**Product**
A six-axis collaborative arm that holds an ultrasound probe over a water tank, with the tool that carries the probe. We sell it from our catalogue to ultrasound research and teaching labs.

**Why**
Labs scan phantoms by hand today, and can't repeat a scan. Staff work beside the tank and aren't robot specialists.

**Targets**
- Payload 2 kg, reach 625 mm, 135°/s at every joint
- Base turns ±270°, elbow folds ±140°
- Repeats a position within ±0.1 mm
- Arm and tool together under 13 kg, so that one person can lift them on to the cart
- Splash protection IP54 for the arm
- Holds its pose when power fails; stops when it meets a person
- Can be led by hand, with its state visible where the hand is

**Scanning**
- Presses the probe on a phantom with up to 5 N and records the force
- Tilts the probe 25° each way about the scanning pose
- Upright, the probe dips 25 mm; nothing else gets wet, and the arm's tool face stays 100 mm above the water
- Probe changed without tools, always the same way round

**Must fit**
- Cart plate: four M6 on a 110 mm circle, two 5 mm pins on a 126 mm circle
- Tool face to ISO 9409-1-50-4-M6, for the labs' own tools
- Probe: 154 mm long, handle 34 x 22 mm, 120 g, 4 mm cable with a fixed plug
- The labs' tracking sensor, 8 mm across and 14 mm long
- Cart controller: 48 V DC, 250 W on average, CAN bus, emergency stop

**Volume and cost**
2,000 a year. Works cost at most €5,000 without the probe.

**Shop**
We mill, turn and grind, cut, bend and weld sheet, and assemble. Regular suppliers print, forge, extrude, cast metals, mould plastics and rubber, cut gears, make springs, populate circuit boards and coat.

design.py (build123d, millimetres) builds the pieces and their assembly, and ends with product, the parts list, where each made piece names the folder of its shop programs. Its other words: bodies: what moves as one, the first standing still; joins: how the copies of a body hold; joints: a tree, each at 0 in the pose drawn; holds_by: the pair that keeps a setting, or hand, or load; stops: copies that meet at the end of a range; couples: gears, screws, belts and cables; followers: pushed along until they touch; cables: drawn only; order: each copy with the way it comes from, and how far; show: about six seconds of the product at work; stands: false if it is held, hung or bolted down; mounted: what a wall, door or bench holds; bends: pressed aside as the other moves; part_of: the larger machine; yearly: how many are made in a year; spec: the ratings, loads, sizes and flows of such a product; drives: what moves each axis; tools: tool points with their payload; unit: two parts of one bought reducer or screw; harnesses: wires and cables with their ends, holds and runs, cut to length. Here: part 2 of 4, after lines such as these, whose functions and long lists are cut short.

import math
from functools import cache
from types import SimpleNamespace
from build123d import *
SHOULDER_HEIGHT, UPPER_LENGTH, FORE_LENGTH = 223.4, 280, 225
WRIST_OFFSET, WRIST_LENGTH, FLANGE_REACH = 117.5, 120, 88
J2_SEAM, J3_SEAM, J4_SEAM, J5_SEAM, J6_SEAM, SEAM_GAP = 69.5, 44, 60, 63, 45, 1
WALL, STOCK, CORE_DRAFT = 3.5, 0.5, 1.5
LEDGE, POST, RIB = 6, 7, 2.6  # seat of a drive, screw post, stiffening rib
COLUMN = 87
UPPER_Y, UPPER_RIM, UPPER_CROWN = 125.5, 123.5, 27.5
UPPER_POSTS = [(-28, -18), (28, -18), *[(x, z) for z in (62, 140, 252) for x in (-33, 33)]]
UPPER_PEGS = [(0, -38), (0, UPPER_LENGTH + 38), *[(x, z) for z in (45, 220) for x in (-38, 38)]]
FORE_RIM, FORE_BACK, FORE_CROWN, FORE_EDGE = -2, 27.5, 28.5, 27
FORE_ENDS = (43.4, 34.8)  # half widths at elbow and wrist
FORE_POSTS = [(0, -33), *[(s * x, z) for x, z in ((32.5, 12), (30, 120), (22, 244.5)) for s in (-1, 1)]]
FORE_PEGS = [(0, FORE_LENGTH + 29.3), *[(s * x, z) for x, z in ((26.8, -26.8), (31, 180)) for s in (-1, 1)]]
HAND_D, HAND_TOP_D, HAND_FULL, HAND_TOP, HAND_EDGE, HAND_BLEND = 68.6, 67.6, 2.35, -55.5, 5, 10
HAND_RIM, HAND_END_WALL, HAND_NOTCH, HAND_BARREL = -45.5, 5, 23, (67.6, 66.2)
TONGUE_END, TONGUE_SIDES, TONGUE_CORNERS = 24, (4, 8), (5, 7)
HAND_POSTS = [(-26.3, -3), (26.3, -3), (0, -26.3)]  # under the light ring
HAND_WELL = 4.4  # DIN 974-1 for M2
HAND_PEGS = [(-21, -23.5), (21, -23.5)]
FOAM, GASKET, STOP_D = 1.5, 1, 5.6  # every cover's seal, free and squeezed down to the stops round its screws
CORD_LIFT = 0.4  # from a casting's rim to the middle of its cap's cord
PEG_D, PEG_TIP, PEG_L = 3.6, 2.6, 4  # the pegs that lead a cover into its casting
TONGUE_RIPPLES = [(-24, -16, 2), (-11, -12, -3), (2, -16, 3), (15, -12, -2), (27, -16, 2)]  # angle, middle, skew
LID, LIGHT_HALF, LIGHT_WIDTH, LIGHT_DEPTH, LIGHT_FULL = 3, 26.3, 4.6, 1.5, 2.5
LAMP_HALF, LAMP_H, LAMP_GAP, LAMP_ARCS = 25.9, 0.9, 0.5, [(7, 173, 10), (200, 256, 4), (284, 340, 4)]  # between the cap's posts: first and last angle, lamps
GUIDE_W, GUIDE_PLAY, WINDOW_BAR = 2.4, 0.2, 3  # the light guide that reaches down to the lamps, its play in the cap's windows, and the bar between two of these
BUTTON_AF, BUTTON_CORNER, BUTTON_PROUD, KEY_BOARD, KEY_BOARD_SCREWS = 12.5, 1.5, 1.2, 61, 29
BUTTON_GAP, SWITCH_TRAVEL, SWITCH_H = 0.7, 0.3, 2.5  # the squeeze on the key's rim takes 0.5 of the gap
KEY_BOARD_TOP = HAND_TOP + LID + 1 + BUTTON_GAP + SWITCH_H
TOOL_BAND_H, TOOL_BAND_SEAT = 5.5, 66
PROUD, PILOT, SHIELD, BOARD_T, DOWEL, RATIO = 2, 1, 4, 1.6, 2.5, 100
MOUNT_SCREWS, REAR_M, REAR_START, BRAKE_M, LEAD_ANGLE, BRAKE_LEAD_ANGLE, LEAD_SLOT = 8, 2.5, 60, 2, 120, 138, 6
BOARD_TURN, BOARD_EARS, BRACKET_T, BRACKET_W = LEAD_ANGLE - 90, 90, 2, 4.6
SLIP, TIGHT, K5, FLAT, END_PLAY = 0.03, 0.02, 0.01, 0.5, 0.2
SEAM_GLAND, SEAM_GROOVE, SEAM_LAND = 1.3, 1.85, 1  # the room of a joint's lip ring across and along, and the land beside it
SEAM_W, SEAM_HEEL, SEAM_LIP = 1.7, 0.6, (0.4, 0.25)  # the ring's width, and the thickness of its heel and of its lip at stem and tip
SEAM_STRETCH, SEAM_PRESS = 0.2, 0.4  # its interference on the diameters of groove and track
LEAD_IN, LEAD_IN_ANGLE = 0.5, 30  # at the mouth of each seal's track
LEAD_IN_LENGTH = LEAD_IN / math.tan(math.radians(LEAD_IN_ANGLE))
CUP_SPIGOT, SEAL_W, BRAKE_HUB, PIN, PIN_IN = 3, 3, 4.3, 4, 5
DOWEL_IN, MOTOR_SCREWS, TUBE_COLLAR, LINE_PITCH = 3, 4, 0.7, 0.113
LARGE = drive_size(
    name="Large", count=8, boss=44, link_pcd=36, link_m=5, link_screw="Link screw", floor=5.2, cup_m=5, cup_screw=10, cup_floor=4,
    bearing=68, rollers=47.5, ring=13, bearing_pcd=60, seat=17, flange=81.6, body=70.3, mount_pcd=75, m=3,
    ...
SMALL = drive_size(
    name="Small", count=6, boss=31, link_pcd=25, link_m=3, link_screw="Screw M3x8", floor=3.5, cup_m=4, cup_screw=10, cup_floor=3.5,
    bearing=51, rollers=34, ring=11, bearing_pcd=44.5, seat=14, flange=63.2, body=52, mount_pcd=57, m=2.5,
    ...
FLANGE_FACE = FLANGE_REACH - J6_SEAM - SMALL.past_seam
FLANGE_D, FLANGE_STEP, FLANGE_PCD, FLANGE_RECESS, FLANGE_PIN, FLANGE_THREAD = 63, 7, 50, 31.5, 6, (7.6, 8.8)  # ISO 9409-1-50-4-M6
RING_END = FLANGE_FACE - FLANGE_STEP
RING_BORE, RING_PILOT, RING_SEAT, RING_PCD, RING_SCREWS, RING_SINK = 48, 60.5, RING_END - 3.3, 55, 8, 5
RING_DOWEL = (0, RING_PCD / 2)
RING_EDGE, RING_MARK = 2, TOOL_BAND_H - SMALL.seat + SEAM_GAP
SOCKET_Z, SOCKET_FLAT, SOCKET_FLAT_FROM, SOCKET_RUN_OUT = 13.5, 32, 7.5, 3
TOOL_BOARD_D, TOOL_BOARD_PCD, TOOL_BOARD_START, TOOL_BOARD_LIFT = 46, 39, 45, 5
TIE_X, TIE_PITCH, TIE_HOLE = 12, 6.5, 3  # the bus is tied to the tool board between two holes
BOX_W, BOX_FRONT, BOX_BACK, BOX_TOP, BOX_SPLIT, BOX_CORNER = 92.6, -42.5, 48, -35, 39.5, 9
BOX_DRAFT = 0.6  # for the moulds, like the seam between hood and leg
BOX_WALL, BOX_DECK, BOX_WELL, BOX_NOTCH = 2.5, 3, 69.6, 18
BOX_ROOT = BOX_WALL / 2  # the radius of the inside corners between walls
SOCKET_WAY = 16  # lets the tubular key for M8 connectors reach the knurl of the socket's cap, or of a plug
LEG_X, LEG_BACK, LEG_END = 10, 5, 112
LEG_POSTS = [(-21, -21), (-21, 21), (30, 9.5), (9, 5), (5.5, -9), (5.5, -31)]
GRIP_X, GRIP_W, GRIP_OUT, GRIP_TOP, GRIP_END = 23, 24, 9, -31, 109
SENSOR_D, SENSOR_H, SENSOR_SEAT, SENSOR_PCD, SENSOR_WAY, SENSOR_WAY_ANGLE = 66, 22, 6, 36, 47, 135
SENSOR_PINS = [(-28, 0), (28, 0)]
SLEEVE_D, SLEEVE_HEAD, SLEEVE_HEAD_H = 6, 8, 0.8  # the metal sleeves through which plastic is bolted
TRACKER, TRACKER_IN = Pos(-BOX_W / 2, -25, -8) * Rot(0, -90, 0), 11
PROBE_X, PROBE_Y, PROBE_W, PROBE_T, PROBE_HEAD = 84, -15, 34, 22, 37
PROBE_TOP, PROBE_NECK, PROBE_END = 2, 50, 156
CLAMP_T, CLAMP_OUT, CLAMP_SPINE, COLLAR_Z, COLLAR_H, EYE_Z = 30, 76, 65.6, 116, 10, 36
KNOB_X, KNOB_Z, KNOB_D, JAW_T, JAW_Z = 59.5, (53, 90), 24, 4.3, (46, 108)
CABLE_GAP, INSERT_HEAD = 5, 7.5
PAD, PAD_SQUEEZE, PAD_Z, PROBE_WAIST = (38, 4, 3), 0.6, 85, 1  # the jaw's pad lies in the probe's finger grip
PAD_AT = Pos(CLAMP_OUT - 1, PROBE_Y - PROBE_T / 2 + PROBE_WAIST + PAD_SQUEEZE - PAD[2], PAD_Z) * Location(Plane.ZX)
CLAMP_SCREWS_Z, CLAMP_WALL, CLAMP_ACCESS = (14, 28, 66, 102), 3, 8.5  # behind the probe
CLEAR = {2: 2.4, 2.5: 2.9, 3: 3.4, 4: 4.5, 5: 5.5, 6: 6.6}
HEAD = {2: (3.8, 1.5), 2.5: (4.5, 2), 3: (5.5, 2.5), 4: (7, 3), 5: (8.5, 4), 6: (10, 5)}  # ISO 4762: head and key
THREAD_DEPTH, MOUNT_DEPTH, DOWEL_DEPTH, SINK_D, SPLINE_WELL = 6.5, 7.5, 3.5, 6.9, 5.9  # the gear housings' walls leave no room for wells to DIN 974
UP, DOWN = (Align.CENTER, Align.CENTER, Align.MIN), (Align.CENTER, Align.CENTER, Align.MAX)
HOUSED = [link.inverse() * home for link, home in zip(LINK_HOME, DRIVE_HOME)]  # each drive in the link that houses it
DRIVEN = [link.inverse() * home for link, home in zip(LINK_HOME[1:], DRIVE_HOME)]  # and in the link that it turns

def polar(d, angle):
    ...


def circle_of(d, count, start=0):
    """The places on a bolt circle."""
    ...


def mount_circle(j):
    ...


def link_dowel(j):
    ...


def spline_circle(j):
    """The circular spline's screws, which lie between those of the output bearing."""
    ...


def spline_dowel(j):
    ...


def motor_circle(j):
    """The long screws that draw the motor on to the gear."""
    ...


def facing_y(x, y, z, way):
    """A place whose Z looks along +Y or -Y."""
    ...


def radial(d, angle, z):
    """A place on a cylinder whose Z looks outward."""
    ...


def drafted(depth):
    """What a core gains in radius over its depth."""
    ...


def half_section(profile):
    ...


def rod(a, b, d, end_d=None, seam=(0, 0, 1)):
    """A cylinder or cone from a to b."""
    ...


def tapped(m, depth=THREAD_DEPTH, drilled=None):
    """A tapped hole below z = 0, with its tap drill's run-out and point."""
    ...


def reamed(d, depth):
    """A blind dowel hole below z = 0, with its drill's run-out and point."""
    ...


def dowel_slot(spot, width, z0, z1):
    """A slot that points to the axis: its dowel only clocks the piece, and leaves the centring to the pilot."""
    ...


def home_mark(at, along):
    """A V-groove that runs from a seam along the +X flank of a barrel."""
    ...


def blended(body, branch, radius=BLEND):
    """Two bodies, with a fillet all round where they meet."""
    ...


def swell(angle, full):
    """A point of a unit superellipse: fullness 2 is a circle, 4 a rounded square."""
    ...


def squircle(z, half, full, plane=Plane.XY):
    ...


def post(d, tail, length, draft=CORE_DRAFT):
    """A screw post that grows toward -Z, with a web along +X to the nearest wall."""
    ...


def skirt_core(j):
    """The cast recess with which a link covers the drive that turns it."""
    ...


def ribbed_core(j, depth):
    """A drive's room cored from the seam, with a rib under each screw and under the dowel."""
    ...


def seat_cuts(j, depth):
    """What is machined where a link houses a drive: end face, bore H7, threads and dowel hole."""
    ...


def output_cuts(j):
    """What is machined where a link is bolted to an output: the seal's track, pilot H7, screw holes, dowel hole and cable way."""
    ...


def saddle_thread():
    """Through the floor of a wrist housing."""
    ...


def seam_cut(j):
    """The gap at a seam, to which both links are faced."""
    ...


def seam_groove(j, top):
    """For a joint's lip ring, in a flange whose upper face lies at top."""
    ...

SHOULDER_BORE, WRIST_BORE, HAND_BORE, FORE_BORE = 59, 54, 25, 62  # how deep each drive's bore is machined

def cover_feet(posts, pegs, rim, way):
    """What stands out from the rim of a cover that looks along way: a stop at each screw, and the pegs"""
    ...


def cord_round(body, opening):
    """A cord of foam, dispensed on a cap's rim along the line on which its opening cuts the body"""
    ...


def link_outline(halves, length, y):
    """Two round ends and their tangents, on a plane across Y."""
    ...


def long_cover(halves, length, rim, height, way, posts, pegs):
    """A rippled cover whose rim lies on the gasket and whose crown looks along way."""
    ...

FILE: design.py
def make_upper_arm_cover():
    return long_cover((COLUMN / 2, COLUMN / 2), UPPER_LENGTH, UPPER_RIM, UPPER_CROWN, 1, UPPER_POSTS, UPPER_PEGS)


def make_forearm_cover():
    return long_cover(FORE_ENDS, FORE_LENGTH, FORE_RIM, FORE_CROWN, -1, FORE_POSTS, FORE_PEGS)


def gasket(halves, length, posts):
    """Drawn flat, with X along the link."""
    flat = lambda inset: Plane.ZX.to_local_coords(link_outline([half - inset for half in halves], length, 0))
    with BuildPart() as seal:
        with BuildSketch():
            add(flat(0))
            add(flat(WALL), mode=Mode.SUBTRACT)
            with Locations(*[Location((z, x), math.degrees(math.atan2(x, z - min(max(z, 0), length)))) for x, z in posts]):
                SlotCenterPoint((6, 0), (0, 0), STOP_D + 5)
                Circle(STOP_D / 2 + 0.2, mode=Mode.SUBTRACT)
            add(flat(0.4), mode=Mode.INTERSECT)
        extrude(amount=FOAM, dir=(0, 0, 1))
    return seal.part


def make_upper_arm_gasket():
    return gasket((COLUMN / 2, COLUMN / 2), UPPER_LENGTH, UPPER_POSTS)


def make_forearm_gasket():
    return gasket(FORE_ENDS, FORE_LENGTH, FORE_POSTS)


# ================================================================ Second wrist housing and its cap
@cache
def hand_body(inset=0):
    """Round at the tool ring, a little square at the top."""
    with BuildPart() as body:
        loft([squircle(-J6_SEAM, HAND_D / 2 - inset, 2, Plane.XZ), squircle(2 - HAND_RIM, HAND_TOP_D / 2 - inset, HAND_FULL, Plane.XZ)], ruled=True)
    return body.part.solid()


def hand_opening(play=0):
    """What the cap takes up: the top, and a tongue down the side away from J5."""
    (near, far), out = TONGUE_SIDES, HAND_D
    with BuildPart() as opening:
        with BuildSketch(Plane.YZ):
            with BuildLine():
                edge = FilletPolyline((HAND_RIM - play, -out), (HAND_RIM - play, near + play), (TONGUE_END - play, far + play), (TONGUE_END - play + drafted(out), out),
                                      radius=(TONGUE_CORNERS[0] + play, TONGUE_CORNERS[1] - play))
                Polyline(edge @ 1, (-out, out), (-out, -out), edge @ 0)
            make_face()
        extrude(amount=out, both=True)
    return opening.part


def channel(radius, y0, y1):
    """A half-round channel along Y, open toward +Z."""
    with BuildPart() as room:
        with BuildSketch(Plane.XZ):
            with BuildLine():
                lean = math.radians(2 * CORE_DRAFT)
                x, z, wide = radius * math.cos(lean), -radius * math.sin(lean), 40 * math.tan(lean)
                ThreePointArc((-x, z), (0, -radius), (x, z))
                Polyline((x, z), (x + wide, z + 40), (-x - wide, z + 40), (-x, z))
            make_face()
        extrude(amount=HAND_D, both=True)
        with BuildSketch(Plane.YZ):
            Polygon((y0 + drafted(40), -40), (y1 - drafted(40), -40), (y1 + drafted(40), 40), (y0 - drafted(40), 40), align=None)
        extrude(amount=HAND_D, both=True, mode=Mode.INTERSECT)
    return room.part


@cache
def hand_cores():
    """The rooms that are cored from the tongue's side, from the J6 seam and from the J5 seam."""
    output = DRIVEN[4].position.Z
    with BuildPart() as room:
        add(rod((0, 0, output + SMALL.floor), (0, 0, 0), 58, 60))
        split(bisect_by=Plane((0, TONGUE_END - 2, 0), z_dir=(0, -1, drafted(1))))
        add(channel(HAND_D / 2 - WALL - 0.3, HAND_RIM + HAND_END_WALL, TONGUE_END - 1.5))
        add(channel(HAND_NOTCH, HAND_RIM - 3, 0))
    with BuildPart() as skirt:
        with BuildSketch(Plane.XY.offset(output - 7)):
            Circle(30.8)
            with Locations((0, TONGUE_END - 0.7)):
                Rectangle(32, 10, align=(Align.CENTER, Align.MIN), mode=Mode.INTERSECT)
        extrude(amount=22, taper=CORE_DRAFT)
        add(rod((0, 0, 0), (0, J6_SEAM, 0), SMALL.flange + 1.4), mode=Mode.SUBTRACT)
        add(DRIVEN[4] * skirt_core(SMALL))
    return room.part, HOUSED[5] * ribbed_core(SMALL, HAND_BORE + 1), skirt.part


def hand_marks():
    return home_mark((HAND_D / 2, J6_SEAM, 0), (0, -1, 0)), home_mark((HAND_BARREL[1] / 2, 0, J5_SEAM - WRIST_LENGTH), (0, 0, 1))


@cache
def hand_casting():
    with BuildPart() as housing:
        add(blended(hand_body(), rod((0, 0, 0), (0, 0, J5_SEAM - WRIST_LENGTH), *HAND_BARREL), HAND_BLEND))
        add([hand_opening(), *hand_marks()], mode=Mode.SUBTRACT)
        for core in hand_cores():
            add(core, mode=Mode.SUBTRACT)
    return housing.part


def make_hand_housing():
    with BuildPart() as housing:
        add(hand_casting())
        with Locations(DRIVEN[4], HOUSED[5]):
            add(seam_cut(SMALL), mode=Mode.SUBTRACT)
        with Locations(DRIVEN[4]):
            add([output_cuts(SMALL), saddle_thread()], mode=Mode.SUBTRACT)
        add(HOUSED[5] * seat_cuts(SMALL, HAND_BORE), mode=Mode.SUBTRACT)
        with Locations(*[facing_y(x, HAND_RIM, z, -1) for x, z in HAND_POSTS]):
            add(tapped(2), mode=Mode.SUBTRACT)
        with Locations(*[facing_y(x, HAND_RIM, z, -1) for x, z in HAND_PEGS]):
            add(reamed(PEG_D, PEG_L - GASKET), mode=Mode.SUBTRACT)
    return housing.part


def light_band(half, width, depth):
    """A band that follows the light ring, down from its face at z = 0."""
    with BuildPart() as band:
        extrude(squircle(0, half + width / 2, LIGHT_FULL), amount=depth, dir=(0, 0, -1))
        extrude(squircle(0, half - width / 2, LIGHT_FULL), amount=depth, dir=(0, 0, -1), mode=Mode.SUBTRACT)
    return band.part


def light_guides(play=0):
    """Four arcs from the light ring down to the lamps; with play, the cap's windows for them"""
    with BuildPart() as guides:
        add(light_band(LAMP_HALF, GUIDE_W + 2 * play, KEY_BOARD_TOP - HAND_TOP - LAMP_H - LAMP_GAP))
        with BuildSketch():
            with Locations(*[Location(spot, math.degrees(math.atan2(spot[1], spot[0]))) for spot in HAND_POSTS]):
                Rectangle(POST, POST + 1 - 2 * play)
            with Locations((0, LAMP_HALF)):
                Rectangle(WINDOW_BAR + 2 * (GUIDE_PLAY - play), POST)
        extrude(amount=HAND_TOP - KEY_BOARD_TOP, mode=Mode.SUBTRACT)
    return guides.part


def lamp_spots():
    angles = [first + (last - first) * k / (count - 1) for first, last, count in LAMP_ARCS for k in range(count)]
    return [tuple(LAMP_HALF * v for v in swell(90 - angle, LIGHT_FULL)) for angle in angles]


def tongue_ripple():
    """A spindle along Y whose belly touches the origin from +Z."""
    with BuildPart() as spindle:
        with BuildSketch(Plane.YZ):
            with BuildLine():
                ThreePointArc((-36, 39), (0, 40), (36, 39))
                Polyline((36, 39), (36, 20), (-36, 20), (-36, 39))
            make_face()
        revolve(axis=Axis((0, 0, 20), (0, 1, 0)))
    return spindle.part


def key_outline(z, play=0):
    """The guide button's hexagon, with a corner toward the cap's tongue."""
    with BuildSketch(Plane.XY.offset(z)) as outline:
        RegularPolygon(BUTTON_AF / 2 + play, 6, major_radius=False, rotation=30)
        fillet(outline.vertices(), BUTTON_CORNER + play)
    return outline.sketch


def make_hand_cap():
    under = HAND_TOP + LID
    edge = [(rise - HAND_TOP - HAND_EDGE, HAND_TOP_D / 2 - 0.15 - HAND_EDGE + out) for out, rise in (polar(2 * HAND_EDGE, a) for a in range(3, 90, 17))]
    with BuildPart() as room:
        add(rod((0, under, 0), (0, TONGUE_END + 4, 0), HAND_TOP_D - 4.8, HAND_D - 4.2))
        fillet(room.edges().sort_by(Axis.Y)[0], 3)
        for spots, d in ((HAND_POSTS, POST - 0.4), (HAND_PEGS, PEG_D + 0.2)):
            with Locations(*[Plane((x, HAND_RIM, z), x_dir=(x, 0, z), z_dir=(0, 1, 0)) for x, z in spots]):
                add(post(d, 2, 10, 1), mode=Mode.SUBTRACT)
        for x in (-KEY_BOARD_SCREWS / 2, KEY_BOARD_SCREWS / 2):
            add(rod((x, KEY_BOARD_TOP, 0), (x, under - 1, 0), 4.6, 4.9), mode=Mode.SUBTRACT)
    with BuildPart() as cap:
        add(hand_body())
        loft([squircle(*row, HAND_FULL, Plane.XZ) for row in ((2 - HAND_RIM, HAND_TOP_D / 2), edge[0])], ruled=True)
        loft([squircle(*row, HAND_FULL, Plane.XZ) for row in edge])
        add(hand_opening(GASKET), mode=Mode.INTERSECT)
        add(room.part, mode=Mode.SUBTRACT)
        add(cover_feet(HAND_POSTS, HAND_PEGS, HAND_RIM - GASKET, -1))
        for angle, y, skew in TONGUE_RIPPLES:
            surface = HAND_TOP_D / 2 * (0.4 + 0.6 * math.hypot(*swell(angle, HAND_FULL)))
            add(Rot(0, angle, 0) * Pos(0, y, surface - 0.35) * Rot(0, 0, skew) * tongue_ripple(), mode=Mode.SUBTRACT)
        extrude(facing_y(0, HAND_TOP, 0, -1) * key_outline(0, 0.25), amount=-LID - 1, mode=Mode.SUBTRACT)
        with Locations(facing_y(0, HAND_TOP, 0, -1)):
            add([light_band(LIGHT_HALF, LIGHT_WIDTH, LIGHT_DEPTH), light_guides(GUIDE_PLAY)], mode=Mode.SUBTRACT)
            with Locations((0, LIGHT_HALF - LIGHT_WIDTH / 2)):  # a notch for the nail that lifts the light ring
                Cylinder(2, LIGHT_DEPTH - 0.5, align=DOWN, mode=Mode.SUBTRACT)
        with Locations(*[facing_y(x, HAND_RIM - GASKET - 2, z, -1) for x, z in HAND_POSTS]):
            Cone(HAND_WELL / 2, HAND_WELL / 2 + 0.07, 6, align=UP, mode=Mode.SUBTRACT)
            Cylinder(CLEAR[2] / 2, 3 + GASKET, align=DOWN, mode=Mode.SUBTRACT)
        with Locations(facing_y(0, KEY_BOARD_TOP, 0, 1)):
            with GridLocations(KEY_BOARD_SCREWS, 0, 2, 1):
                Cylinder(0.85, 5.2, align=DOWN, mode=Mode.SUBTRACT)
    return cap.part


def make_hand_cord():
    return cord_round(hand_body(1.2), hand_opening(CORD_LIFT))


def make_light_ring():
    """Milky and soft, and wider than its groove: it seals windows and screw wells, and peels out for the screws.
    Its guides stand right over the eighteen lamps, and spread their light along the ring."""
    with BuildPart() as ring:
        add([light_band(LIGHT_HALF, LIGHT_WIDTH + 0.6, LIGHT_DEPTH), light_guides()])
    return ring.part


def make_guide_button():
    """A rubber key on a thin web, clear of the switch; its rim seals, squeezed between board and cap."""
    under, foot, inner, outer = KEY_BOARD_TOP - HAND_TOP - LID, SWITCH_H + BUTTON_GAP, BUTTON_AF + 5, BUTTON_AF + 9
    top = under + LID + BUTTON_PROUD
    with BuildPart() as button:
        revolve(half_section([(0, foot), (BUTTON_AF - 1, foot), (BUTTON_AF, under - 0.6), (inner, under - 0.6), (inner + 0.2, 0), (outer, 0), (outer - 0.2, under + 0.6), (inner + 0.6, under + 0.6),
                              (inner, under), (0, under)]), Axis.Z)
        loft([key_outline(under), key_outline(top - 0.4, -0.1), key_outline(top, -0.5)], ruled=True)
    return button.part


def make_guide_switch():
    with BuildPart() as switch:
        Box(5.2, 5.2, 1.3, align=UP)
        with Locations((0, 0, 0.5)):
            Cylinder(1.05, 1, align=UP, mode=Mode.SUBTRACT)
    return switch.part


def make_guide_plunger():
    with BuildPart() as plunger:
        with Locations((0, 0, SWITCH_H)):
            Cylinder(1, SWITCH_H - 0.5 - SWITCH_TRAVEL, align=DOWN)
    return plunger.part


def make_button_board():
    with BuildPart() as board:
        with BuildSketch():
            Circle(KEY_BOARD / 2)
            for spots, width in ((HAND_POSTS, POST + 0.4), (HAND_PEGS, PEG_D + 1)):
                for x, y in spots:
                    SlotCenterPoint((2 * x, 2 * y), (x, y), width, mode=Mode.SUBTRACT)
            with GridLocations(KEY_BOARD_SCREWS, 0, 2, 1):
                Circle(1.2, mode=Mode.SUBTRACT)
        extrude(amount=BOARD_T)
    return board.part


# ================================================================ Tool ring and flange
TOOL_BOARD_SPOTS, TIE_SPOTS = circle_of(TOOL_BOARD_PCD, 2, TOOL_BOARD_START), [(TIE_X, -TIE_PITCH / 2), (TIE_X, TIE_PITCH / 2)]


def tool_ring_profile():
    j, mouth = SMALL, -SMALL.seat + SEAM_GAP
    return [(j.tube + 4, 0), (j.boss, 0), (j.boss, -PROUD + 0.6, 0.3), (j.skirt, -PROUD + 0.6, 1), (j.skirt, mouth + LEAD_IN_LENGTH), (j.skirt + 2 * LEAD_IN, mouth), (TOOL_BAND_SEAT, mouth, 0.3),
            (TOOL_BAND_SEAT, mouth + TOOL_BAND_H), (HAND_D, mouth + TOOL_BAND_H), (HAND_D, RING_END, RING_EDGE), (RING_PILOT, RING_END, 0.3),
            (RING_PILOT, RING_SEAT), (RING_BORE, RING_SEAT, 0.3), (RING_BORE, j.floor, 0.5), (j.tube + 4, j.floor, 0.5)]


def make_tool_ring():
    with BuildPart() as ring:
        revolve(half_section(tool_ring_profile()), Axis.Z)
        with PolarLocations(SMALL.link_pcd / 2, SMALL.count):
            Hole(CLEAR[SMALL.link_m] / 2)
        with Locations(link_dowel(SMALL)):
            Hole((DOWEL + TIGHT) / 2)
        with Locations(*TOOL_BOARD_SPOTS):
            Hole(REAR_M / 2)
        with Locations((0, 0, RING_SEAT)):
            with PolarLocations(RING_PCD / 2, RING_SCREWS, 180 / RING_SCREWS):
                add(tapped(3), mode=Mode.SUBTRACT)
            with Locations(RING_DOWEL):
                add(reamed(DOWEL - TIGHT, DOWEL_DEPTH), mode=Mode.SUBTRACT)
        with BuildSketch(Plane.XZ):
            with Locations((-SOCKET_FLAT, SOCKET_FLAT_FROM - SOCKET_RUN_OUT)):
                RectangleRounded(10, 2 * RING_END, SOCKET_RUN_OUT, align=(Align.MAX, Align.MIN))
        extrude(amount=HAND_D / 2, both=True, mode=Mode.SUBTRACT)
        add(Rot(0, 0, -90) * home_mark((HAND_D / 2, 0, RING_MARK), (0, 0, 1)), mode=Mode.SUBTRACT)
        with Locations(radial(2 * SOCKET_FLAT, 180, SOCKET_Z)):  # M8 x 1 for the socket
            Cylinder(4, 11, align=DOWN, mode=Mode.SUBTRACT)
    return ring.part


def flange_profile():
    return [(0, RING_SEAT), (RING_PILOT - SLIP, RING_SEAT, 0.3), (RING_PILOT - SLIP, RING_END + END_PLAY), (FLANGE_D, RING_END + END_PLAY, 0.3), (FLANGE_D, FLANGE_FACE, 0.5),
            (FLANGE_RECESS, FLANGE_FACE, 0.5), (FLANGE_RECESS, FLANGE_FACE - 6), (0, FLANGE_FACE - 6)]


def make_tool_flange():
    with BuildPart() as flange:
        revolve(half_section(flange_profile()), Axis.Z)
        with Locations((0, 0, FLANGE_FACE)):
            with PolarLocations(FLANGE_PCD / 2, 4, 45):
                add(tapped(6, *FLANGE_THREAD), mode=Mode.SUBTRACT)
            with Locations(polar(FLANGE_PCD, 0)):
                add(reamed(FLANGE_PIN, FLANGE_PIN), mode=Mode.SUBTRACT)
            with PolarLocations(RING_PCD / 2, RING_SCREWS, 180 / RING_SCREWS):
                CounterBoreHole(CLEAR[3] / 2, SPLINE_WELL / 2, RING_SINK)
        with Locations((*RING_DOWEL, RING_SEAT)):
            add(reamed(DOWEL + TIGHT, DOWEL_DEPTH), rotation=(180, 0, 0), mode=Mode.SUBTRACT)
    return flange.part


def make_tool_band():
    with BuildPart() as band:
        revolve(half_section([(TOOL_BAND_SEAT + 0.25, 0), (HAND_D + 0.1, 0), (HAND_D - 0.1, TOOL_BAND_H + 0.5), (TOOL_BAND_SEAT + 0.05, TOOL_BAND_H + 0.5)]), Axis.Z)
    return band.part


def make_tool_board():
    with BuildPart() as board:
        with BuildSketch():
            Circle(TOOL_BOARD_D / 2)
            Circle(SMALL.tube / 2 + 1.5, mode=Mode.SUBTRACT)
            with Locations(*TIE_SPOTS):
                Circle(TIE_HOLE / 2, mode=Mode.SUBTRACT)
            with PolarLocations(TOOL_BOARD_PCD / 2, 2, TOOL_BOARD_START):
                Circle(1.35, mode=Mode.SUBTRACT)
        extrude(amount=BOARD_T)
    return board.part


# ================================================================ Made pieces of the drives
def gear_housing_profile(j):
    bore, top = j.teeth + 1.2, j.flange_top
    return [(bore, j.spline_front + PILOT + 0.2), (j.pilot, j.spline_front + PILOT + 0.2), (j.pilot, j.spline_front, 0.3), (j.body - SLIP, j.spline_front, 0.6),
            (j.body - SLIP, -j.seat), (j.flange, -j.seat, 0.3), (j.flange, top, 0.3), (j.bearing, top, 0.3), (j.bearing, -j.ring), (bore, -j.ring, 0.3)]


def gear_housing(j):
    with BuildPart() as housing:
        revolve(half_section(gear_housing_profile(j)), Axis.Z)
        revolve(half_section(seam_groove(j, j.flange_top)), Axis.Z, mode=Mode.SUBTRACT)
        with Locations(*mount_circle(j)):
            Hole(j.mount_hole / 2)
        with Locations(polar(j.mount_pcd, 0)):
            Hole((DOWEL + TIGHT) / 2)
        with Locations((0, 0, -j.ring)):
            with Locations(*spline_circle(j)):
                CounterBoreHole(CLEAR[3] / 2, SPLINE_WELL / 2, -j.ring - j.spline_head)
            with PolarLocations(j.bearing_pcd / 2, j.count, 180 / j.count):
                add(tapped(j.m), mode=Mode.SUBTRACT)
        with Locations((0, 0, j.spline_front)):
            with Locations(*motor_circle(j)):
                add(tapped(REAR_M), rotation=(180, 0, 0), mode=Mode.SUBTRACT)
            with Locations(spline_dowel(j)):
                add(reamed(DOWEL - TIGHT, DOWEL_DEPTH), rotation=(180, 0, 0), mode=Mode.SUBTRACT)
    return housing.part


def motor_housing_profile(j):
    seat, lip, turns = j.ball[1] + SLIP, j.ball[1] - 2, j.stator - 2 * j.rim + 1.2
    recess = j.spline_back - PILOT - 0.2
    return [(lip, j.wall_back + j.ball[2]), (seat, j.wall_back + j.ball[2]), (seat, j.wall_back, 0.3), (turns, j.wall_back), (turns, j.stack_front), (j.stator + 0.05, j.stack_front),
            (j.stator + 0.05, j.case_back, 0.3), (j.case, j.case_back, 0.3), (j.case, j.spline_back, 0.3), (j.pilot, j.spline_back, 0.3), (j.pilot, recess), (lip, recess)]


def motor_housing(j):
    with BuildPart() as housing:
        revolve(half_section(motor_housing_profile(j)), Axis.Z)
        with Locations(*motor_circle(j)):
            Hole(CLEAR[REAR_M] / 2)
        with Locations((0, 0, j.case_back)):
            with PolarLocations(j.rear_pcd / 2, 3, REAR_START):
                add(tapped(REAR_M), rotation=(180, 0, 0), mode=Mode.SUBTRACT)
    return housing.part


def end_shield_profile(j):
    seat, lip, front = j.ball[1] + SLIP, j.ball[1] - 2, j.case_back + PILOT
    return [(lip, j.shield_back), (j.case, j.shield_back, 0.3), (j.case, j.case_back, 0.3), (j.stator + TIGHT, j.case_back), (j.stator + TIGHT, front, 0.3),
            (seat, front, 0.3), (seat, front - j.ball[2] - END_PLAY), (lip, front - j.ball[2] - END_PLAY)]


def lead_slot(j):
    """Radii between which the motor's leads pass the end shield."""
    return (j.stator + j.air) / 4 - 0.5, j.lead - 0.5


def end_shield(j):
    with BuildPart() as shield:
        revolve(half_section(end_shield_profile(j)), Axis.Z)
        with Locations(*circle_of(j.rear_pcd, 3, REAR_START), *motor_circle(j)):
            Hole(CLEAR[REAR_M] / 2)
        with PolarLocations(j.brake_pcd / 2, 3, REAR_START + 30):
            Hole(BRAKE_M / 2)
        with BuildSketch(Plane.XY.offset(j.shield_back)):
            with PolarLocations(sum(lead_slot(j)) / 2, 1, LEAD_ANGLE):
                SlotCenterToCenter(lead_slot(j)[1] - lead_slot(j)[0], LEAD_SLOT)
        extrude(amount=SHIELD + PILOT, mode=Mode.SUBTRACT)
    return shield.part


def shaft_seats(j):
    """Diameter and ends of each ground seat: encoder and brake hubs, both bearings, wave generator."""
    rear, fit, journal = j.case_back + PILOT, j.hub - SLIP, j.ball[0] + K5
    return [(fit, j.shaft_back, rear - j.ball[2] - 0.5), (journal, rear - j.ball[2] - 0.5, rear), (journal, j.wall_back, j.spline_back), (fit, j.spline_back, j.spline_front - 0.3)]


def flat_of(j, z0, z1, play=0):
    """What lies beyond the flat by which the shaft drives a hub."""
    with BuildPart() as flat:
        with Locations((j.flat + play, 0, z0)):
            Box(1, 7, z1 - z0, align=(Align.MIN, Align.CENTER, Align.MIN))
    return flat.part


def rotor_shaft_profile(j, stock=0):
    (fit, back, step), (journal, _, rear), _, (_, _, front) = shaft_seats(j)
    fit, journal, collar = fit + stock, journal + stock, j.ball[0] + 1.6
    return [(j.shaft_bore, back, 0.3), (fit, back, 0.3), (fit, step), (journal, step, 0.2), (journal, rear), (collar, rear),
            (j.rotor_bore - SLIP, j.stack_back - 0.5), (j.rotor_bore - SLIP, j.stack_front), (j.rotor_bore + 2.5, j.stack_front), (j.rotor_bore + 2.5, j.stack_front + 2),
            (collar, j.wall_back - 1), (collar, j.wall_back), (journal, j.wall_back), (journal, j.spline_back, 0.2), (fit, j.spline_back), (fit, front, 0.3), (j.shaft_bore, front, 0.3)]


def rotor_shaft(j):
    with BuildPart() as shaft:
        revolve(half_section(rotor_shaft_profile(j)), Axis.Z)
        add([flat_of(j, z0, z1) for _, z0, z1 in shaft_seats(j)[::3]], mode=Mode.SUBTRACT)
    return shaft.part


def tube_seats(j):
    """Diameter and ends of each ground seat: output encoder ring, the track of rear bearing and shaft seal, output bearing."""
    heads = -j.ring - j.cup_floor - j.cup_m - 1
    return [(j.tube + TIGHT, j.tube_back, j.tube_step), (j.tube_ball[0] + K5, j.tube_step, heads), (j.tube + TIGHT, -j.ring - CUP_SPIGOT, 0)]


def cable_tube_profile(j, stock=(0, 0)):
    """A slim collar passes between the heads of the flexspline's screws, and stops on the output bearing."""
    (end, back, _), (track, rear, front), (_, stop, _) = tube_seats(j)
    end, track, collar, bore = end + stock[0], track + stock[1], j.tube + TUBE_COLLAR, j.tube - 2
    edge = 0.2 + stock[1] / 2
    return [(bore, back, 0.2), (end, back, 0.3), (end, rear), (track, rear, edge), (track, front), (collar, front), (collar, stop), (end, stop), (end, 0, 0.3), (bore, 0, 0.2)]


def cable_tube(j):
    with BuildPart() as tube:
        revolve(half_section(cable_tube_profile(j)), Axis.Z)
    return tube.part


def encoder_hub_profile(j):
    """Pressed on the rotor shaft behind the brake's hub, it carries the motor's encoder ring and the cable tube's rear bearing."""
    bore, seat, spigot = j.hub - 2 * SLIP, j.tube_ball[1] + TIGHT, j.rings[0] + 1.5 - SLIP
    front, flange, back = j.shield_back - BRAKE_HUB, j.brake_back - 0.5, j.tube_ball_front - j.tube_ball[2]
    return [(seat, back, 0.3), (spigot, back, 0.2), (spigot, flange - 1), (j.rings[1], flange - 1, 0.2), (j.rings[1], flange, 0.2), (j.sleeve, flange), (j.sleeve, front, 0.3),
            (bore, front, 0.3), (bore, j.tube_ball_front), (seat, j.tube_ball_front)]


def encoder_hub(j):
    with BuildPart() as hub:
        revolve(half_section(encoder_hub_profile(j)), Axis.Z)
    return hub.part


def drive_board(j):
    """Parts side up, which in the drive is the back."""
    with BuildPart() as board:
        with BuildSketch() as outline:
            with PolarLocations(j.rear_pcd / 2, 3, BOARD_EARS):
                Rectangle(12, 8)
            Circle(j.case / 2 + 0.1, mode=Mode.INTERSECT)
            Circle(j.board / 2)
            fillet([v for v in outline.vertices() if abs(math.hypot(v.X, v.Y) - j.board / 2) < 0.01 and abs(v.Y) > 0.01], 1)
            with Locations((0, -j.board_flat - 5)):
                Rectangle(j.board * 0.65, 10, mode=Mode.SUBTRACT)
            Circle(j.tube / 2 + 0.6, mode=Mode.SUBTRACT)
            with PolarLocations(j.rear_pcd / 2, 3, BOARD_EARS):
                Circle(1.35, mode=Mode.SUBTRACT)
        extrude(amount=BOARD_T)
    return board.part


def bracket_reach(j):
    """From the screw that holds the cable bracket to the tie, halfway between the output plug and the tube."""
    return Vector(-j.bus_plug[0] / 2, (j.bus_plug[1] - j.rear_pcd) / 2)


def cable_bracket(j):
    t, top, end = BRACKET_T, j.bracket - BOARD_T, bracket_reach(j).length + 4
    with BuildPart() as bracket:
        with BuildSketch(Plane.XZ) as side:
            Polygon((-2.3, 0), (3 + t, 0), (6 + t, top - t), (end, top - t), (end, top + 1), (end - 1.5, top + 1), (end - 1.5, top), (6.3, top), (3.2, t), (-2.3, t), align=None)
            fillet([v for v in side.vertices() if 3 < v.X < 9 and v.Y > 0], 0.8)
        extrude(amount=BRACKET_W / 2, both=True)
        chamfer(bracket.edges().filter_by(Axis.Z).group_by(Axis.X)[0], 1.5)
        Hole(1.35)
    return bracket.part


def make_large_cable_bracket():
    return cable_bracket(LARGE)


def make_small_cable_bracket():
    return cable_bracket(SMALL)


def make_large_gear_housing():
    return gear_housing(LARGE)


def make_small_gear_housing():
    return gear_housing(SMALL)


def make_large_motor_housing():
    return motor_housing(LARGE)


def make_small_motor_housing():
    return motor_housing(SMALL)


def make_large_end_shield():
    return end_shield(LARGE)


def make_small_end_shield():
    return end_shield(SMALL)


def make_large_rotor_shaft():
    return rotor_shaft(LARGE)


def make_small_rotor_shaft():
    return rotor_shaft(SMALL)


def make_large_cable_tube():
    return cable_tube(LARGE)


def make_small_cable_tube():
    return cable_tube(SMALL)


def make_large_encoder_hub():
    return encoder_hub(LARGE)


def make_small_encoder_hub():
    return encoder_hub(SMALL)


def make_large_drive_board():
    return drive_board(LARGE)


def make_elbow_drive_board():
    """The large board, with the fuse and the four-pole plug for the wrist's thinner bus."""
    return drive_board(LARGE)


def make_small_drive_board():
    return drive_board(SMALL)


# ================================================================ Bought pieces of the drives
def roller_track(j):
    """Middle height and half diagonal of the crossed rollers."""
    return -(PROUD + j.ring) / 2, j.rollers / 20

def make_bearing_outer_ring(j):
    (mid, h), d = roller_track(j), j.rollers + 0.5
    with BuildPart() as ring:
        revolve(half_section([(d, -j.ring), (j.bearing, -j.ring, 0.3), (j.bearing, -PROUD, 0.3), (d, -PROUD), (d, mid + h), (d + 2 * h, mid), (d, mid - h)]), Axis.Z)
        with Locations((0, 0, -PROUD)):
            with PolarLocations(j.bearing_pcd / 2, j.count, 180 / j.count):
                CounterBoreHole(CLEAR[j.m] / 2, HEAD[j.m][0] / 2 + 0.2, -PROUD - j.bearing_head)
    return ring.part


def make_bearing_inner_ring(j):
    """Its spigot, ground with the track, centres the flexspline. The row of rollers is one ridge"""
    (mid, h), d = roller_track(j), j.rollers - 0.5
    spigot, end = j.cup_bore - K5, -j.ring - CUP_SPIGOT
    with BuildPart() as ring:
        revolve(half_section([(j.tube, end, 0.2), (spigot, end, 0.3), (spigot, -j.ring),
                              (j.cup_boss, -j.ring), (j.cup_boss, -j.ring + 1), (d, -j.ring + 1), (d, mid - h), (j.rollers, mid - h), (j.rollers + 2 * h, mid),
                              (j.rollers, mid + h), (d, mid + h), (d, -PROUD), (j.boss, -PROUD), (j.boss, 0, 0.3), (j.tube, 0)]), Axis.Z)
        with PolarLocations(j.link_pcd / 2, j.count):
            Hole(j.link_m / 2, 2 * j.link_m)
        with Locations(link_dowel(j)):
            Hole((DOWEL - TIGHT) / 2, DOWEL_IN)
        with Locations((0, 0, -j.ring)):
            with PolarLocations(j.cup_pcd / 2, j.count, 180 / j.count):
                Hole(j.cup_m / 2, j.cup_screw - 2)
            with PolarLocations(j.cup_dowels / 2, 2):
                Hole((DOWEL - TIGHT) / 2, DOWEL_IN)
    return ring.part


def make_circular_spline(j):
    """Ordered with a slot for the dowel and holes for the motor's screws. Its 202 teeth are a smooth face"""
    bore, pilot, front, back = 1.002 * j.teeth, j.pilot - TIGHT, j.spline_front, j.spline_back
    with BuildPart() as ring:
        revolve(half_section([(bore, back - PILOT), (pilot, back - PILOT, 0.3), (pilot, back), (j.spline, back, 0.4), (j.spline, front, 0.4), (pilot, front), (pilot, front + PILOT, 0.3), (bore, front + PILOT)]), Axis.Z)
        with Locations(*spline_circle(j)):
            Hole(3 / 2)
        with Locations(*motor_circle(j)):
            Hole(CLEAR[REAR_M] / 2)
        add(dowel_slot(spline_dowel(j), DOWEL + TIGHT, back, front), mode=Mode.SUBTRACT)
    return ring.part


def make_flexspline(j):
    """Its 200 teeth are a smooth face"""
    d, t, top = 0.993 * j.teeth, 0.012 * j.teeth, -j.ring
    with BuildPart() as cup:
        revolve(half_section([(j.cup_bore, top, 0.3), (j.cup_boss, top), (j.cup_boss, top - t / 2), (d - t, top - t / 2, 3.5 * t), (d - t, j.spline_front + t), (d, j.spline_front), (d, j.spline_back),
                              (d - 3 * t, j.spline_back), (d - 3 * t, top - 1.5 * t, 3 * t), (j.cup_boss, top - 1.5 * t), (j.cup_boss, top - j.cup_floor), (j.cup_bore, top - j.cup_floor)]), Axis.Z)
        with PolarLocations(j.cup_pcd / 2, j.count, 180 / j.count):
            Hole(CLEAR[j.cup_m] / 2)
        with PolarLocations(j.cup_dowels / 2, 2):
            Hole((DOWEL + TIGHT) / 2)
    return cup.part


def make_wave_generator(j):
    """The cam's hub is bored for the shaft seal. Cam and thin ball bearing are drawn round"""
    ball, track, front = 0.07 * j.teeth, 0.82 * j.teeth, j.spline_front - 0.3
    mid, nose = (front + j.spline_back) / 2, front + SEAL_W + 0.5
    with BuildPart() as cam:
        revolve(half_section([(j.hub, j.spline_back, 0.3), (0.95 * j.teeth, j.spline_back), (0.95 * j.teeth, front, 0.3), (track + 1.1 * ball, front), (track + 1.1 * ball, mid),
                              (track - 1.1 * ball, mid), (track - 1.1 * ball, front), (j.hub, front)]), Axis.Z)
        revolve(half_section([(j.seal, front), (j.seal + 4, front), (j.seal + 4, nose, 0.3), (j.seal, nose, 0.4)]), Axis.Z)
        with Locations((0, 0, mid)):
            with PolarLocations(track / 2, 23):
                Cylinder(ball / 2, ball / 2, align=UP)
        add(flat_of(j, j.spline_back + 0.3, front, SLIP))
    return cam.part


def ring_of(bore, d, z0, z1):
    with BuildPart() as ring:
        revolve(half_section([(bore, z0, 0.2), (d, z0, 0.2), (d, z1, 0.2), (bore, z1, 0.2)]), Axis.Z)
    return ring.part


def make_stator_stack(j):
    return ring_of(j.stator - 2 * j.rim - 2, j.stator, j.stack_back, j.stack_front)


def make_stator_windings(j):
    """Potted teeth and coils, with the sleeve in which the three leads leave."""
    d, front, back = j.stator - 2 * j.rim, j.stack_front + j.turns, j.stack_back - j.turns
    root, bend = lead_slot(j)[0], j.case_back - 0.6
    with BuildPart() as windings:
        revolve(half_section([(j.air + 1.5, back, 0.8), (d, back, 0.8), (d, j.stack_back), (d - 2, j.stack_back), (d - 2, j.stack_front), (d, j.stack_front), (d, front, 0.8),
                              (j.air + 1.5, front, 0.8), (j.air + 1.5, j.stack_front), (j.air, j.stack_front), (j.air, j.stack_back), (j.air + 1.5, j.stack_back)]), Axis.Z)
        with BuildSketch(Plane.XZ.rotated((0, 0, LEAD_ANGLE))):
            Polygon((root - 1.3, back + 1), (root - 1.3, bend - 2.6), (j.lead - 1.5, bend - 2.6), (j.lead - 1.5, j.shield_back - 1), (j.lead + 1.5, j.shield_back - 1),
                    (j.lead + 1.5, bend), (root + 1.3, bend), (root + 1.3, back + 1), align=None)
        extrude(amount=LEAD_SLOT / 2 - 1, both=True)
    return windings.part


def make_motor_rotor(j):
    return ring_of(j.rotor_bore, j.air - 2 * j.gap, j.stack_back, j.stack_front)


def make_ball_outer_ring(ball):
    bore, d, width = ball
    return ring_of(bore + 2.4, d, -width, 0)


def make_ball_inner_ring(ball):
    bore, _, width = ball
    return ring_of(bore, bore + 2.3, -width, 0)


def make_shaft_seal(j):
    """It turns with the wave generator; its lip looks toward the grease and runs on the cable tube."""
    track, d, back = j.tube_ball[0], j.seal + 0.1, j.spline_front - 0.3
    front = back + SEAL_W
    with BuildPart() as seal:
        revolve(half_section([(track + 1, back), (d, back, 0.2), (d, front), (d - 1.6, front), (d - 1.6, back + 1), (track + 2, back + 1), (track + 1.2, front),
                              (track + 0.2, front), (track - 0.4, front - 0.6)]), Axis.Z)
    return seal.part


def make_brake_body(j):
    """Friction plate, armature and coil, with the disc's room between the first two."""
    front, bore, room = j.shield_back, j.sleeve + 1, j.brake_pcd - 4
    with BuildPart() as brake:
        revolve(half_section([(bore, j.brake_back), (j.brake, j.brake_back, 0.3), (j.brake, front - 3.6), (j.brake - 1, front - 3.6), (j.brake - 1, front - 1.5), (j.brake, front - 1.5),
                              (j.brake, front), (bore, front), (bore, front - 1.5), (room, front - 1.5), (room, front - 3.6), (bore, front - 3.6)]), Axis.Z)
        with Locations(Pos(0, 0, j.brake_back)):
            with PolarLocations(j.brake_pcd / 2, 3, REAR_START + 30):
                Hole(CLEAR[BRAKE_M] / 2)
                Hole(2.1, j.brake_l - 8)
    return brake.part


def brake_splines(j, play=0):
    with BuildPart() as splines:
        with BuildSketch(Plane.XY.offset(j.shield_back - BRAKE_HUB)):
            Circle(j.sleeve / 2 + play)
            with PolarLocations(j.sleeve / 2, 12):
                Rectangle(1.6 - 2 * play, 2.4 - 2 * play, mode=Mode.SUBTRACT)
        extrude(amount=BRAKE_HUB + 0.5)
    return splines.part


def make_brake_hub(j):
    with BuildPart() as hub:
        add(brake_splines(j))
        Hole(j.hub / 2, -j.brake_back)
        add(flat_of(j, j.shield_back - BRAKE_HUB, j.shield_back + 0.5, SLIP))
    return hub.part


def make_brake_disc(j):
    """It slides on the hub's splines, so that the armature clamps it on the friction plate and both linings grip."""
    with BuildPart() as disc:
        add(ring_of(j.hub, j.brake_pcd - 5, j.shield_back - 3.5, j.shield_back - 1.6))
        add(brake_splines(j, SLIP), mode=Mode.SUBTRACT)
    return disc.part


def make_motor_encoder_ring(j):
    """Read by light, so that the magnet inside it can't disturb it. Its count commutates the motor and gives the joint's angle, to 0.0013 degrees."""
    return ring_of(j.rings[0] + 1.5, j.rings[1], j.ring_face, j.brake_back - 1.5)


def make_output_encoder_ring(j):
    """It only tells, at the motor ring's index, which of its 100 turns the motor is in: it may be out by 1.8 degrees."""
    return ring_of(j.tube, j.rings[0], j.ring_face, j.tube_step)


def make_tube_grommet(j):
    bore = j.tube - 3.4
    with BuildPart() as grommet:
        revolve(half_section([(bore, -4, 0.3), (j.tube - 1.6, -4), (j.tube - 1.6, 0), (j.tube + 0.6, 0), (j.tube + 0.6, 1, 0.4), (bore, 1, 0.7)]), Axis.Z)
    return grommet.part


def make_seam_ring(j):
    """A lip seal against dust and splashes. Its heel is stretched into a turned groove; its greased lip points to the seam, so that the track slides on over its back.
    The lip only bends: it presses with 0.02 N a mm, which aluminium bears, and drags with less than 0.1 N m."""
    root, edge, half, (stem, tip) = j.skirt - 2 * SEAM_GLAND - SEAM_STRETCH, j.skirt + SEAM_PRESS, SEAM_W / 2, SEAM_LIP
    heel, fork = root + 2 * SEAM_HEEL, SEAM_HEEL - half
    with BuildPart() as ring:
        revolve(half_section([(root, -half), (heel + 2 * stem, -half), (edge, half - 0.15), (edge - 0.1, half), (edge - 0.1 - 2 * tip, half),
                              (heel + 0.3, fork), (heel + 0.1, fork), (heel, half), (root, half)]), Axis.Z)
    return ring.part


# ================================================================ Probe tool
SENSOR_SCREWS, SENSOR_DOWEL = circle_of(SENSOR_PCD, 6, 30), polar(FLANGE_PCD, 90)
HOOD_HOLES = [(facing_y(0, BOX_FRONT, SOCKET_Z - FLANGE_FACE, -1), SOCKET_WAY), (TRACKER, 8.2)]


def box_outline(inset=0, left=-BOX_W / 2, back=BOX_BACK):
    with BuildSketch(Plane.XY.offset(BOX_SPLIT)) as outline:
        with Locations(((left + BOX_W / 2) / 2, (BOX_FRONT + back) / 2)):
            RectangleRounded(BOX_W / 2 - left - 2 * inset, back - BOX_FRONT - 2 * inset, BOX_CORNER - inset)
    return outline.sketch


def grip_outline(inset=0):
    with BuildSketch(Plane.XY.offset(BOX_SPLIT)) as outline:
        with Locations((GRIP_X, BOX_FRONT + 3)):
            RectangleRounded(GRIP_W - 2 * inset, 2 * (GRIP_OUT + 3 - inset), 6 - inset)
    return outline.sketch


def drawn_to(z, outline, edge):
    """A body that tapers from the tool's parting line to z, where its edge is rounded."""
    with BuildPart() as body:
        extrude(outline, amount=z - BOX_SPLIT, taper=BOX_DRAFT)
        fillet(body.edges().group_by(Axis.Z)[-(z > BOX_SPLIT)], edge)
    return body.part


def box_side(z):
    return BOX_W / 2 - abs(z - BOX_SPLIT) * math.tan(math.radians(BOX_DRAFT))


SIDE_INSERTS = [Pos(box_side(z), PROBE_Y, z) * Rot(0, 90, 0) for z in CLAMP_SCREWS_Z]  # the bracket splints hood and leg
HOOD_INSERTS, LEG_INSERTS = SIDE_INSERTS[:2], SIDE_INSERTS[2:]


def insert_pad(start, end):
    with BuildPart() as pad:
        with BuildSketch(Plane.XY.offset(start)):
            with Locations((BOX_W / 2, PROBE_Y)):
                Rectangle(8.8, 11)
        extrude(amount=end - start, taper=-BOX_DRAFT)
    return pad.part


def sensor_well(wall, deck):
    """The room for tool ring and force sensor, with ways for the socket and the sensor's cable"""
    with BuildPart() as well:
        with BuildSketch(Plane.XY.offset(SENSOR_H + deck)):
            Rectangle(BOX_NOTCH + 2 * wall, 2 * wall - BOX_FRONT - 3, align=(Align.CENTER, Align.MAX))
            with PolarLocations(SENSOR_WAY / 2, 1, SENSOR_WAY_ANGLE):
                SlotCenterToCenter(SENSOR_WAY, 7 + 2 * wall)
        extrude(amount=BOX_TOP - SENSOR_H - deck, taper=-BOX_DRAFT)
        add(rod((0, 0, SENSOR_H + deck), (0, 0, BOX_TOP), BOX_WELL + 2 * wall, BOX_WELL + 2 * wall + 1.3))
        if wall:
            fillet([e for e in well.edges(Select.NEW) if e.bounding_box().size.Z > SENSOR_H], BOX_WALL)
        fillet(well.edges().group_by(Axis.Z)[-1], BOX_ROOT + wall)
    return well.part


def hood_moulding():
    with BuildPart() as room:
        extrude(box_outline(BOX_WALL), amount=BOX_TOP + BOX_WALL - BOX_SPLIT, taper=BOX_DRAFT)
        add(drawn_to(GRIP_TOP + BOX_WALL, grip_outline(BOX_WALL), 2))
        add([sensor_well(BOX_WALL, BOX_DECK), insert_pad(BOX_SPLIT - 5, BOX_TOP)], mode=Mode.SUBTRACT)
        fillet(room.edges().group_by(Axis.Z)[0], BOX_ROOT)
        with Locations(*[(x, y, BOX_SPLIT) for x, y in LEG_POSTS]):
            Cone(3.2, 3, BOX_SPLIT - SENSOR_H, align=DOWN, mode=Mode.SUBTRACT)
    with BuildPart() as hood:
        add(blended(drawn_to(BOX_TOP, box_outline(), 2), drawn_to(GRIP_TOP, grip_outline(), 4.5), BOX_ROOT))
        add([room.part, sensor_well(0, 0)], mode=Mode.SUBTRACT)
        with Locations(*[(x, y, SENSOR_H) for x, y in SENSOR_SCREWS]):
            Cylinder(SLEEVE_D / 2, BOX_DECK, align=UP, mode=Mode.SUBTRACT)
        with Locations(*[(x, y, BOX_SPLIT) for x, y in LEG_POSTS]):
            Cone(1, 1.2, BOX_SPLIT - SENSOR_H - 2, align=DOWN, mode=Mode.SUBTRACT)
    return hood.part


def make_tool_hood():
    with BuildPart() as hood:
        add(hood_moulding())
        for place, d in HOOD_HOLES:
            add(place * rod((0, 0, 0), (0, 0, -4), d), mode=Mode.SUBTRACT)
        with Locations(*[(x, y, SENSOR_H) for x, y in SENSOR_PINS]):
            Cylinder((PIN + TIGHT) / 2, BOX_DECK, align=UP, mode=Mode.SUBTRACT)
        with Locations(*HOOD_INSERTS):
            Hole(2.5, 6)
    return hood.part


def leg_moulding():
    shank = drawn_to(LEG_END, box_outline(0, LEG_X, LEG_BACK), 2)
    with BuildPart() as room:
        extrude(box_outline(BOX_WALL, LEG_X, LEG_BACK), amount=LEG_END - BOX_WALL - BOX_SPLIT, taper=BOX_DRAFT)
        add(insert_pad(BOX_SPLIT + 15, LEG_END), mode=Mode.SUBTRACT)
        fillet(room.edges().group_by(Axis.Z)[-1], BOX_ROOT)
        add(drawn_to(GRIP_END - BOX_WALL, grip_outline(BOX_WALL), 2))
    with BuildPart() as leg:
        extrude(box_outline(-BOX_WALL), amount=BOX_WALL)
        add(shank)
        fillet(leg.faces().filter_by(Axis.Z).sort_by(Axis.Z)[1].inner_wires()[0].edges(), BOX_ROOT)
        extrude(box_outline(), amount=LEG_END - BOX_SPLIT + 1, taper=BOX_DRAFT, mode=Mode.INTERSECT)
        add(blended(shank, drawn_to(GRIP_END, grip_outline(), 4.5), BOX_ROOT))
        add(room.part, mode=Mode.SUBTRACT)
        with Locations(*[(x, y, BOX_SPLIT) for x, y in LEG_POSTS]):
            Cylinder(1.6, BOX_WALL, align=UP, mode=Mode.SUBTRACT)
    return leg.part


def make_tool_leg():
    with BuildPart() as leg:
        add(leg_moulding())
        with Locations(*LEG_INSERTS):
            Hole(2.5, 6)
    return leg.part


def probe_section(z, width=PROBE_W, thick=PROBE_T, corner=6):
    with BuildSketch(Plane.XY.offset(z)) as section:
        with Locations((PROBE_X, PROBE_Y)):
            RectangleRounded(width, thick, corner)
    return section.sketch


def make_probe():
    head = COLLAR_Z + COLLAR_H
    with BuildPart() as probe:
        with Locations((PROBE_X, PROBE_Y, EYE_Z - 4)):
            Cone(3, 6.5, EYE_Z - 4 - PROBE_TOP, align=DOWN)
            Cylinder(6.5, PROBE_NECK - EYE_Z + 4, align=UP)
        loft([probe_section(PROBE_NECK, 20, 15), probe_section(PROBE_NECK + 12), Pos(0, 0.3) * probe_section(head, thick=PROBE_T + 0.6)], ruled=True)
        loft([probe_section(head, PROBE_HEAD, 26), probe_section(head + 16, PROBE_HEAD - 2, 24), probe_section(PROBE_END, PROBE_HEAD - 9, 14)])
        with Locations((PROBE_X + PROBE_W / 2, PROBE_Y, COLLAR_Z)):  # the ridge that marks one side of the image
            Box(5, CABLE_GAP - 1, COLLAR_H, align=UP)
        with BuildSketch(Plane.YZ.offset(PROBE_X)):  # the finger grip, whose ramps push a loosened jaw aside
            with Locations((PROBE_Y - PROBE_T / 2, PAD_Z)):
                Trapezoid(PAD[0] + 12, 2 * PROBE_WAIST, 20, rotation=-90)
        extrude(amount=PROBE_W, both=True, mode=Mode.SUBTRACT)
    return probe.part


def across_probe(y=0):
    """A plane at y from the probe's middle, whose normal looks to the front."""
    return Plane.XZ.offset(-PROBE_Y - y)


def probe_bed():
    """The room for the probe's handle, and the eye for its cable sleeve.
    Four ribs hold the handle in the image plane. The collar's slot lets the cable in, and is the only way for the probe's ridge"""
    with BuildPart() as bed:
        for z, play in ((JAW_Z[0] - 0.6, -0.34), (PROBE_END, 2)):
            with BuildSketch(Plane((PROBE_X, PROBE_Y, z))) as section:
                Rectangle(PROBE_W + 0.9 + play, PROBE_T + play)
                chamfer(section.vertices(), 3.4)
        loft(ruled=True)
        with Locations((PROBE_X, PROBE_Y, JAW_Z[0] - 1)):
            with GridLocations(PROBE_W + 3, CABLE_GAP + 3.8, 2, 2):
                Cylinder(1.5, COLLAR_Z + COLLAR_H - JAW_Z[0], align=UP, mode=Mode.SUBTRACT)
                with Locations((0, 0, COLLAR_Z + COLLAR_H - JAW_Z[0])):
                    Cone(1.5, 0.2, 0.9, align=UP, mode=Mode.SUBTRACT)
        with BuildSketch(Plane((PROBE_X + PROBE_W / 2, PROBE_Y, COLLAR_Z - 1))):
            Rectangle(12, CABLE_GAP)
        extrude(amount=PROBE_END - COLLAR_Z + 1, taper=-BOX_DRAFT)
        add(rod((PROBE_X, PROBE_Y, EYE_Z - 1), (PROBE_X, PROBE_Y, JAW_Z[0]), 13.4, 13.7))
    return bed.part


def eye_gap():
    """The way into the eye for the probe's cable."""
    with BuildPart() as gap:
        with BuildSketch(across_probe(-5)):
            with Locations((PROBE_X, EYE_Z + 4)):
                Rectangle(CABLE_GAP, 9)
        extrude(amount=7, taper=-2)
    return gap.part


def bracket_moulding():
    side, half, top, heel, end = BOX_W / 2, CLAMP_T / 2, BOX_TOP + 2, LEG_END - 2, COLLAR_Z + COLLAR_H
    floor, inner = BOX_WALL - PROBE_T / 2, lambda z: (box_side(z) + CLAMP_WALL + 0.1, z)
    with BuildPart() as hoops:
        extrude(probe_section(COLLAR_Z, PROBE_W + 9, CLAMP_T, 10), amount=COLLAR_H)
        with Locations((PROBE_X, PROBE_Y, EYE_Z)):
            Cylinder(10.3, 8, align=UP)
            Box(17, 4, 8, align=(Align.MIN, Align.CENTER, Align.MIN))
        with BuildSketch(across_probe()):
            for z, width, height in ((COLLAR_Z, PROBE_W + 8.8, COLLAR_H), (EYE_Z, 33, 7)):
                with Locations((PROBE_X, z + height / 2)):
                    Rectangle(width, height - 0.1)
        extrude(amount=half + 1, both=True, taper=2 * BOX_DRAFT, mode=Mode.INTERSECT)
    with BuildPart() as pockets:  # in its back
        with BuildSketch(across_probe(floor)):
            Polygon(inner(JAW_Z[0] - 0.3), (CLAMP_OUT, JAW_Z[0] - 0.3), (CLAMP_OUT, end - 3.8), (side + 14.2, end - 3.8), inner(heel - 1), align=None)
        extrude(amount=floor - half - 1, taper=-BOX_DRAFT)
        with BuildSketch(Plane((CLAMP_SPINE, PROBE_Y, 0))):
            Polygon((-3.2, -half), (-2.9, 8.5), (5.6, half + 2), (-30, half + 2), (-30, -half), align=None)
        extrude(amount=end, mode=Mode.INTERSECT)
        with BuildSketch(across_probe(BOX_WALL - half)):
            Polygon(inner(top + 3), (side + 6.5, top + 3), (CLAMP_OUT - 5, 9), (CLAMP_OUT - 3, JAW_Z[0] - 3.3), inner(JAW_Z[0] - 3.3), align=None)
        extrude(amount=-CLAMP_T, taper=-BOX_DRAFT)
        fillet(pockets.edges().filter_by_position(Axis.Y, PROBE_Y - half, PROBE_Y + half), BOX_ROOT)
        with Locations(*[Plane((KNOB_X, PROBE_Y - 3, z), x_dir=(1, 0, 0), z_dir=(0, 1, 0)) for z in KNOB_Z]):
            add(post(8.5, 2, 7), mode=Mode.SUBTRACT)
    with BuildPart() as bracket:
        with BuildSketch(across_probe()) as outline:
            Polygon((side + 9, top), (CLAMP_OUT - 2, 8), (CLAMP_OUT, EYE_Z - 2), (CLAMP_OUT, end), (side + 14, end), *[(box_side(z), z) for z in (heel, BOX_SPLIT, top)], align=None)
            fillet([v for v in outline.vertices() if side + 1 < v.X < CLAMP_OUT], 8)
        extrude(amount=half, both=True, taper=BOX_DRAFT)
        for x, y, z in ((side - 2, -PROBE_T / 2, JAW_Z[0] - 0.3), (CLAMP_SPINE, -7, JAW_Z[0])):
            with BuildSketch(across_probe(y)):
                with Locations((x, z)):
                    Rectangle(BOX_W, BOX_W, align=Align.MIN)
            extrude(amount=half, taper=-BOX_DRAFT, mode=Mode.SUBTRACT)
        add(hoops.part)
        add([probe_bed(), eye_gap(), pockets.part], mode=Mode.SUBTRACT)
        with Locations(*[facing_y(KNOB_X, PROBE_Y - PROBE_T / 2, z, -1) for z in KNOB_Z]):
            Cylinder(2.5, 9, align=DOWN, mode=Mode.SUBTRACT)
            Cylinder(INSERT_HEAD / 2 + 0.1, SLEEVE_HEAD_H, align=DOWN, mode=Mode.SUBTRACT)
    return bracket.part


def make_probe_bracket():
    with BuildPart() as bracket:
        add(bracket_moulding())
        for z in CLAMP_SCREWS_Z:
            add(rod((BOX_W / 2 - 1, PROBE_Y, z), (KNOB_X - 5, PROBE_Y, z), SLEEVE_D), mode=Mode.SUBTRACT)
            add(rod((KNOB_X - 5, PROBE_Y, z), (CLAMP_OUT, PROBE_Y, z), CLAMP_ACCESS), mode=Mode.SUBTRACT)
    return bracket.part


def make_jaw_pad():
    with BuildPart() as pad:
        with BuildSketch():
            RectangleRounded(*PAD[:2], 1)
        extrude(amount=PAD[2])
    return pad.part


def pad_pocket():
    with BuildPart() as pocket:
        with Locations(PAD_AT):
            Box(PAD[0] + 1, PAD[1] + 1.5, PAD[2], align=UP)
    return pocket.part


def make_probe_jaw():
    """The knobs draw it flat on the bracket; however tight they are, only the squeeze of its pad presses on the probe."""
    heel, lip, length = BOX_W / 2 + 0.5, CLAMP_OUT + 3, JAW_Z[1] - JAW_Z[0]
    with BuildPart() as jaw:
        with BuildSketch(across_probe(-PROBE_T / 2)):
            with Locations((heel, JAW_Z[0])):
                RectangleRounded(lip - heel, length, 3, align=Align.MIN)
        extrude(amount=JAW_T, taper=CORE_DRAFT)
        fillet(jaw.edges().group_by(Axis.Y)[0], 1.5)
        add(pad_pocket(), mode=Mode.SUBTRACT)
        with Locations(*[facing_y(KNOB_X, PROBE_Y, z, -1) for z in KNOB_Z]):
            Hole(CLEAR[4] / 2)
    return jaw.part


def make_clamp_knob():
    with BuildPart() as knob:
        revolve(half_section([(0, -12), (4, -12, 0.4), (4, 0), (10, 0), (10, 2), (KNOB_D, 2), (KNOB_D, 8, 0.8), (3.5, 8), (3.5, 6), (0, 6)]), Axis.Z)
        with PolarLocations(KNOB_D / 2 + 0.3, 24):
            Cylinder(1, 20, mode=Mode.SUBTRACT)
    return knob.part
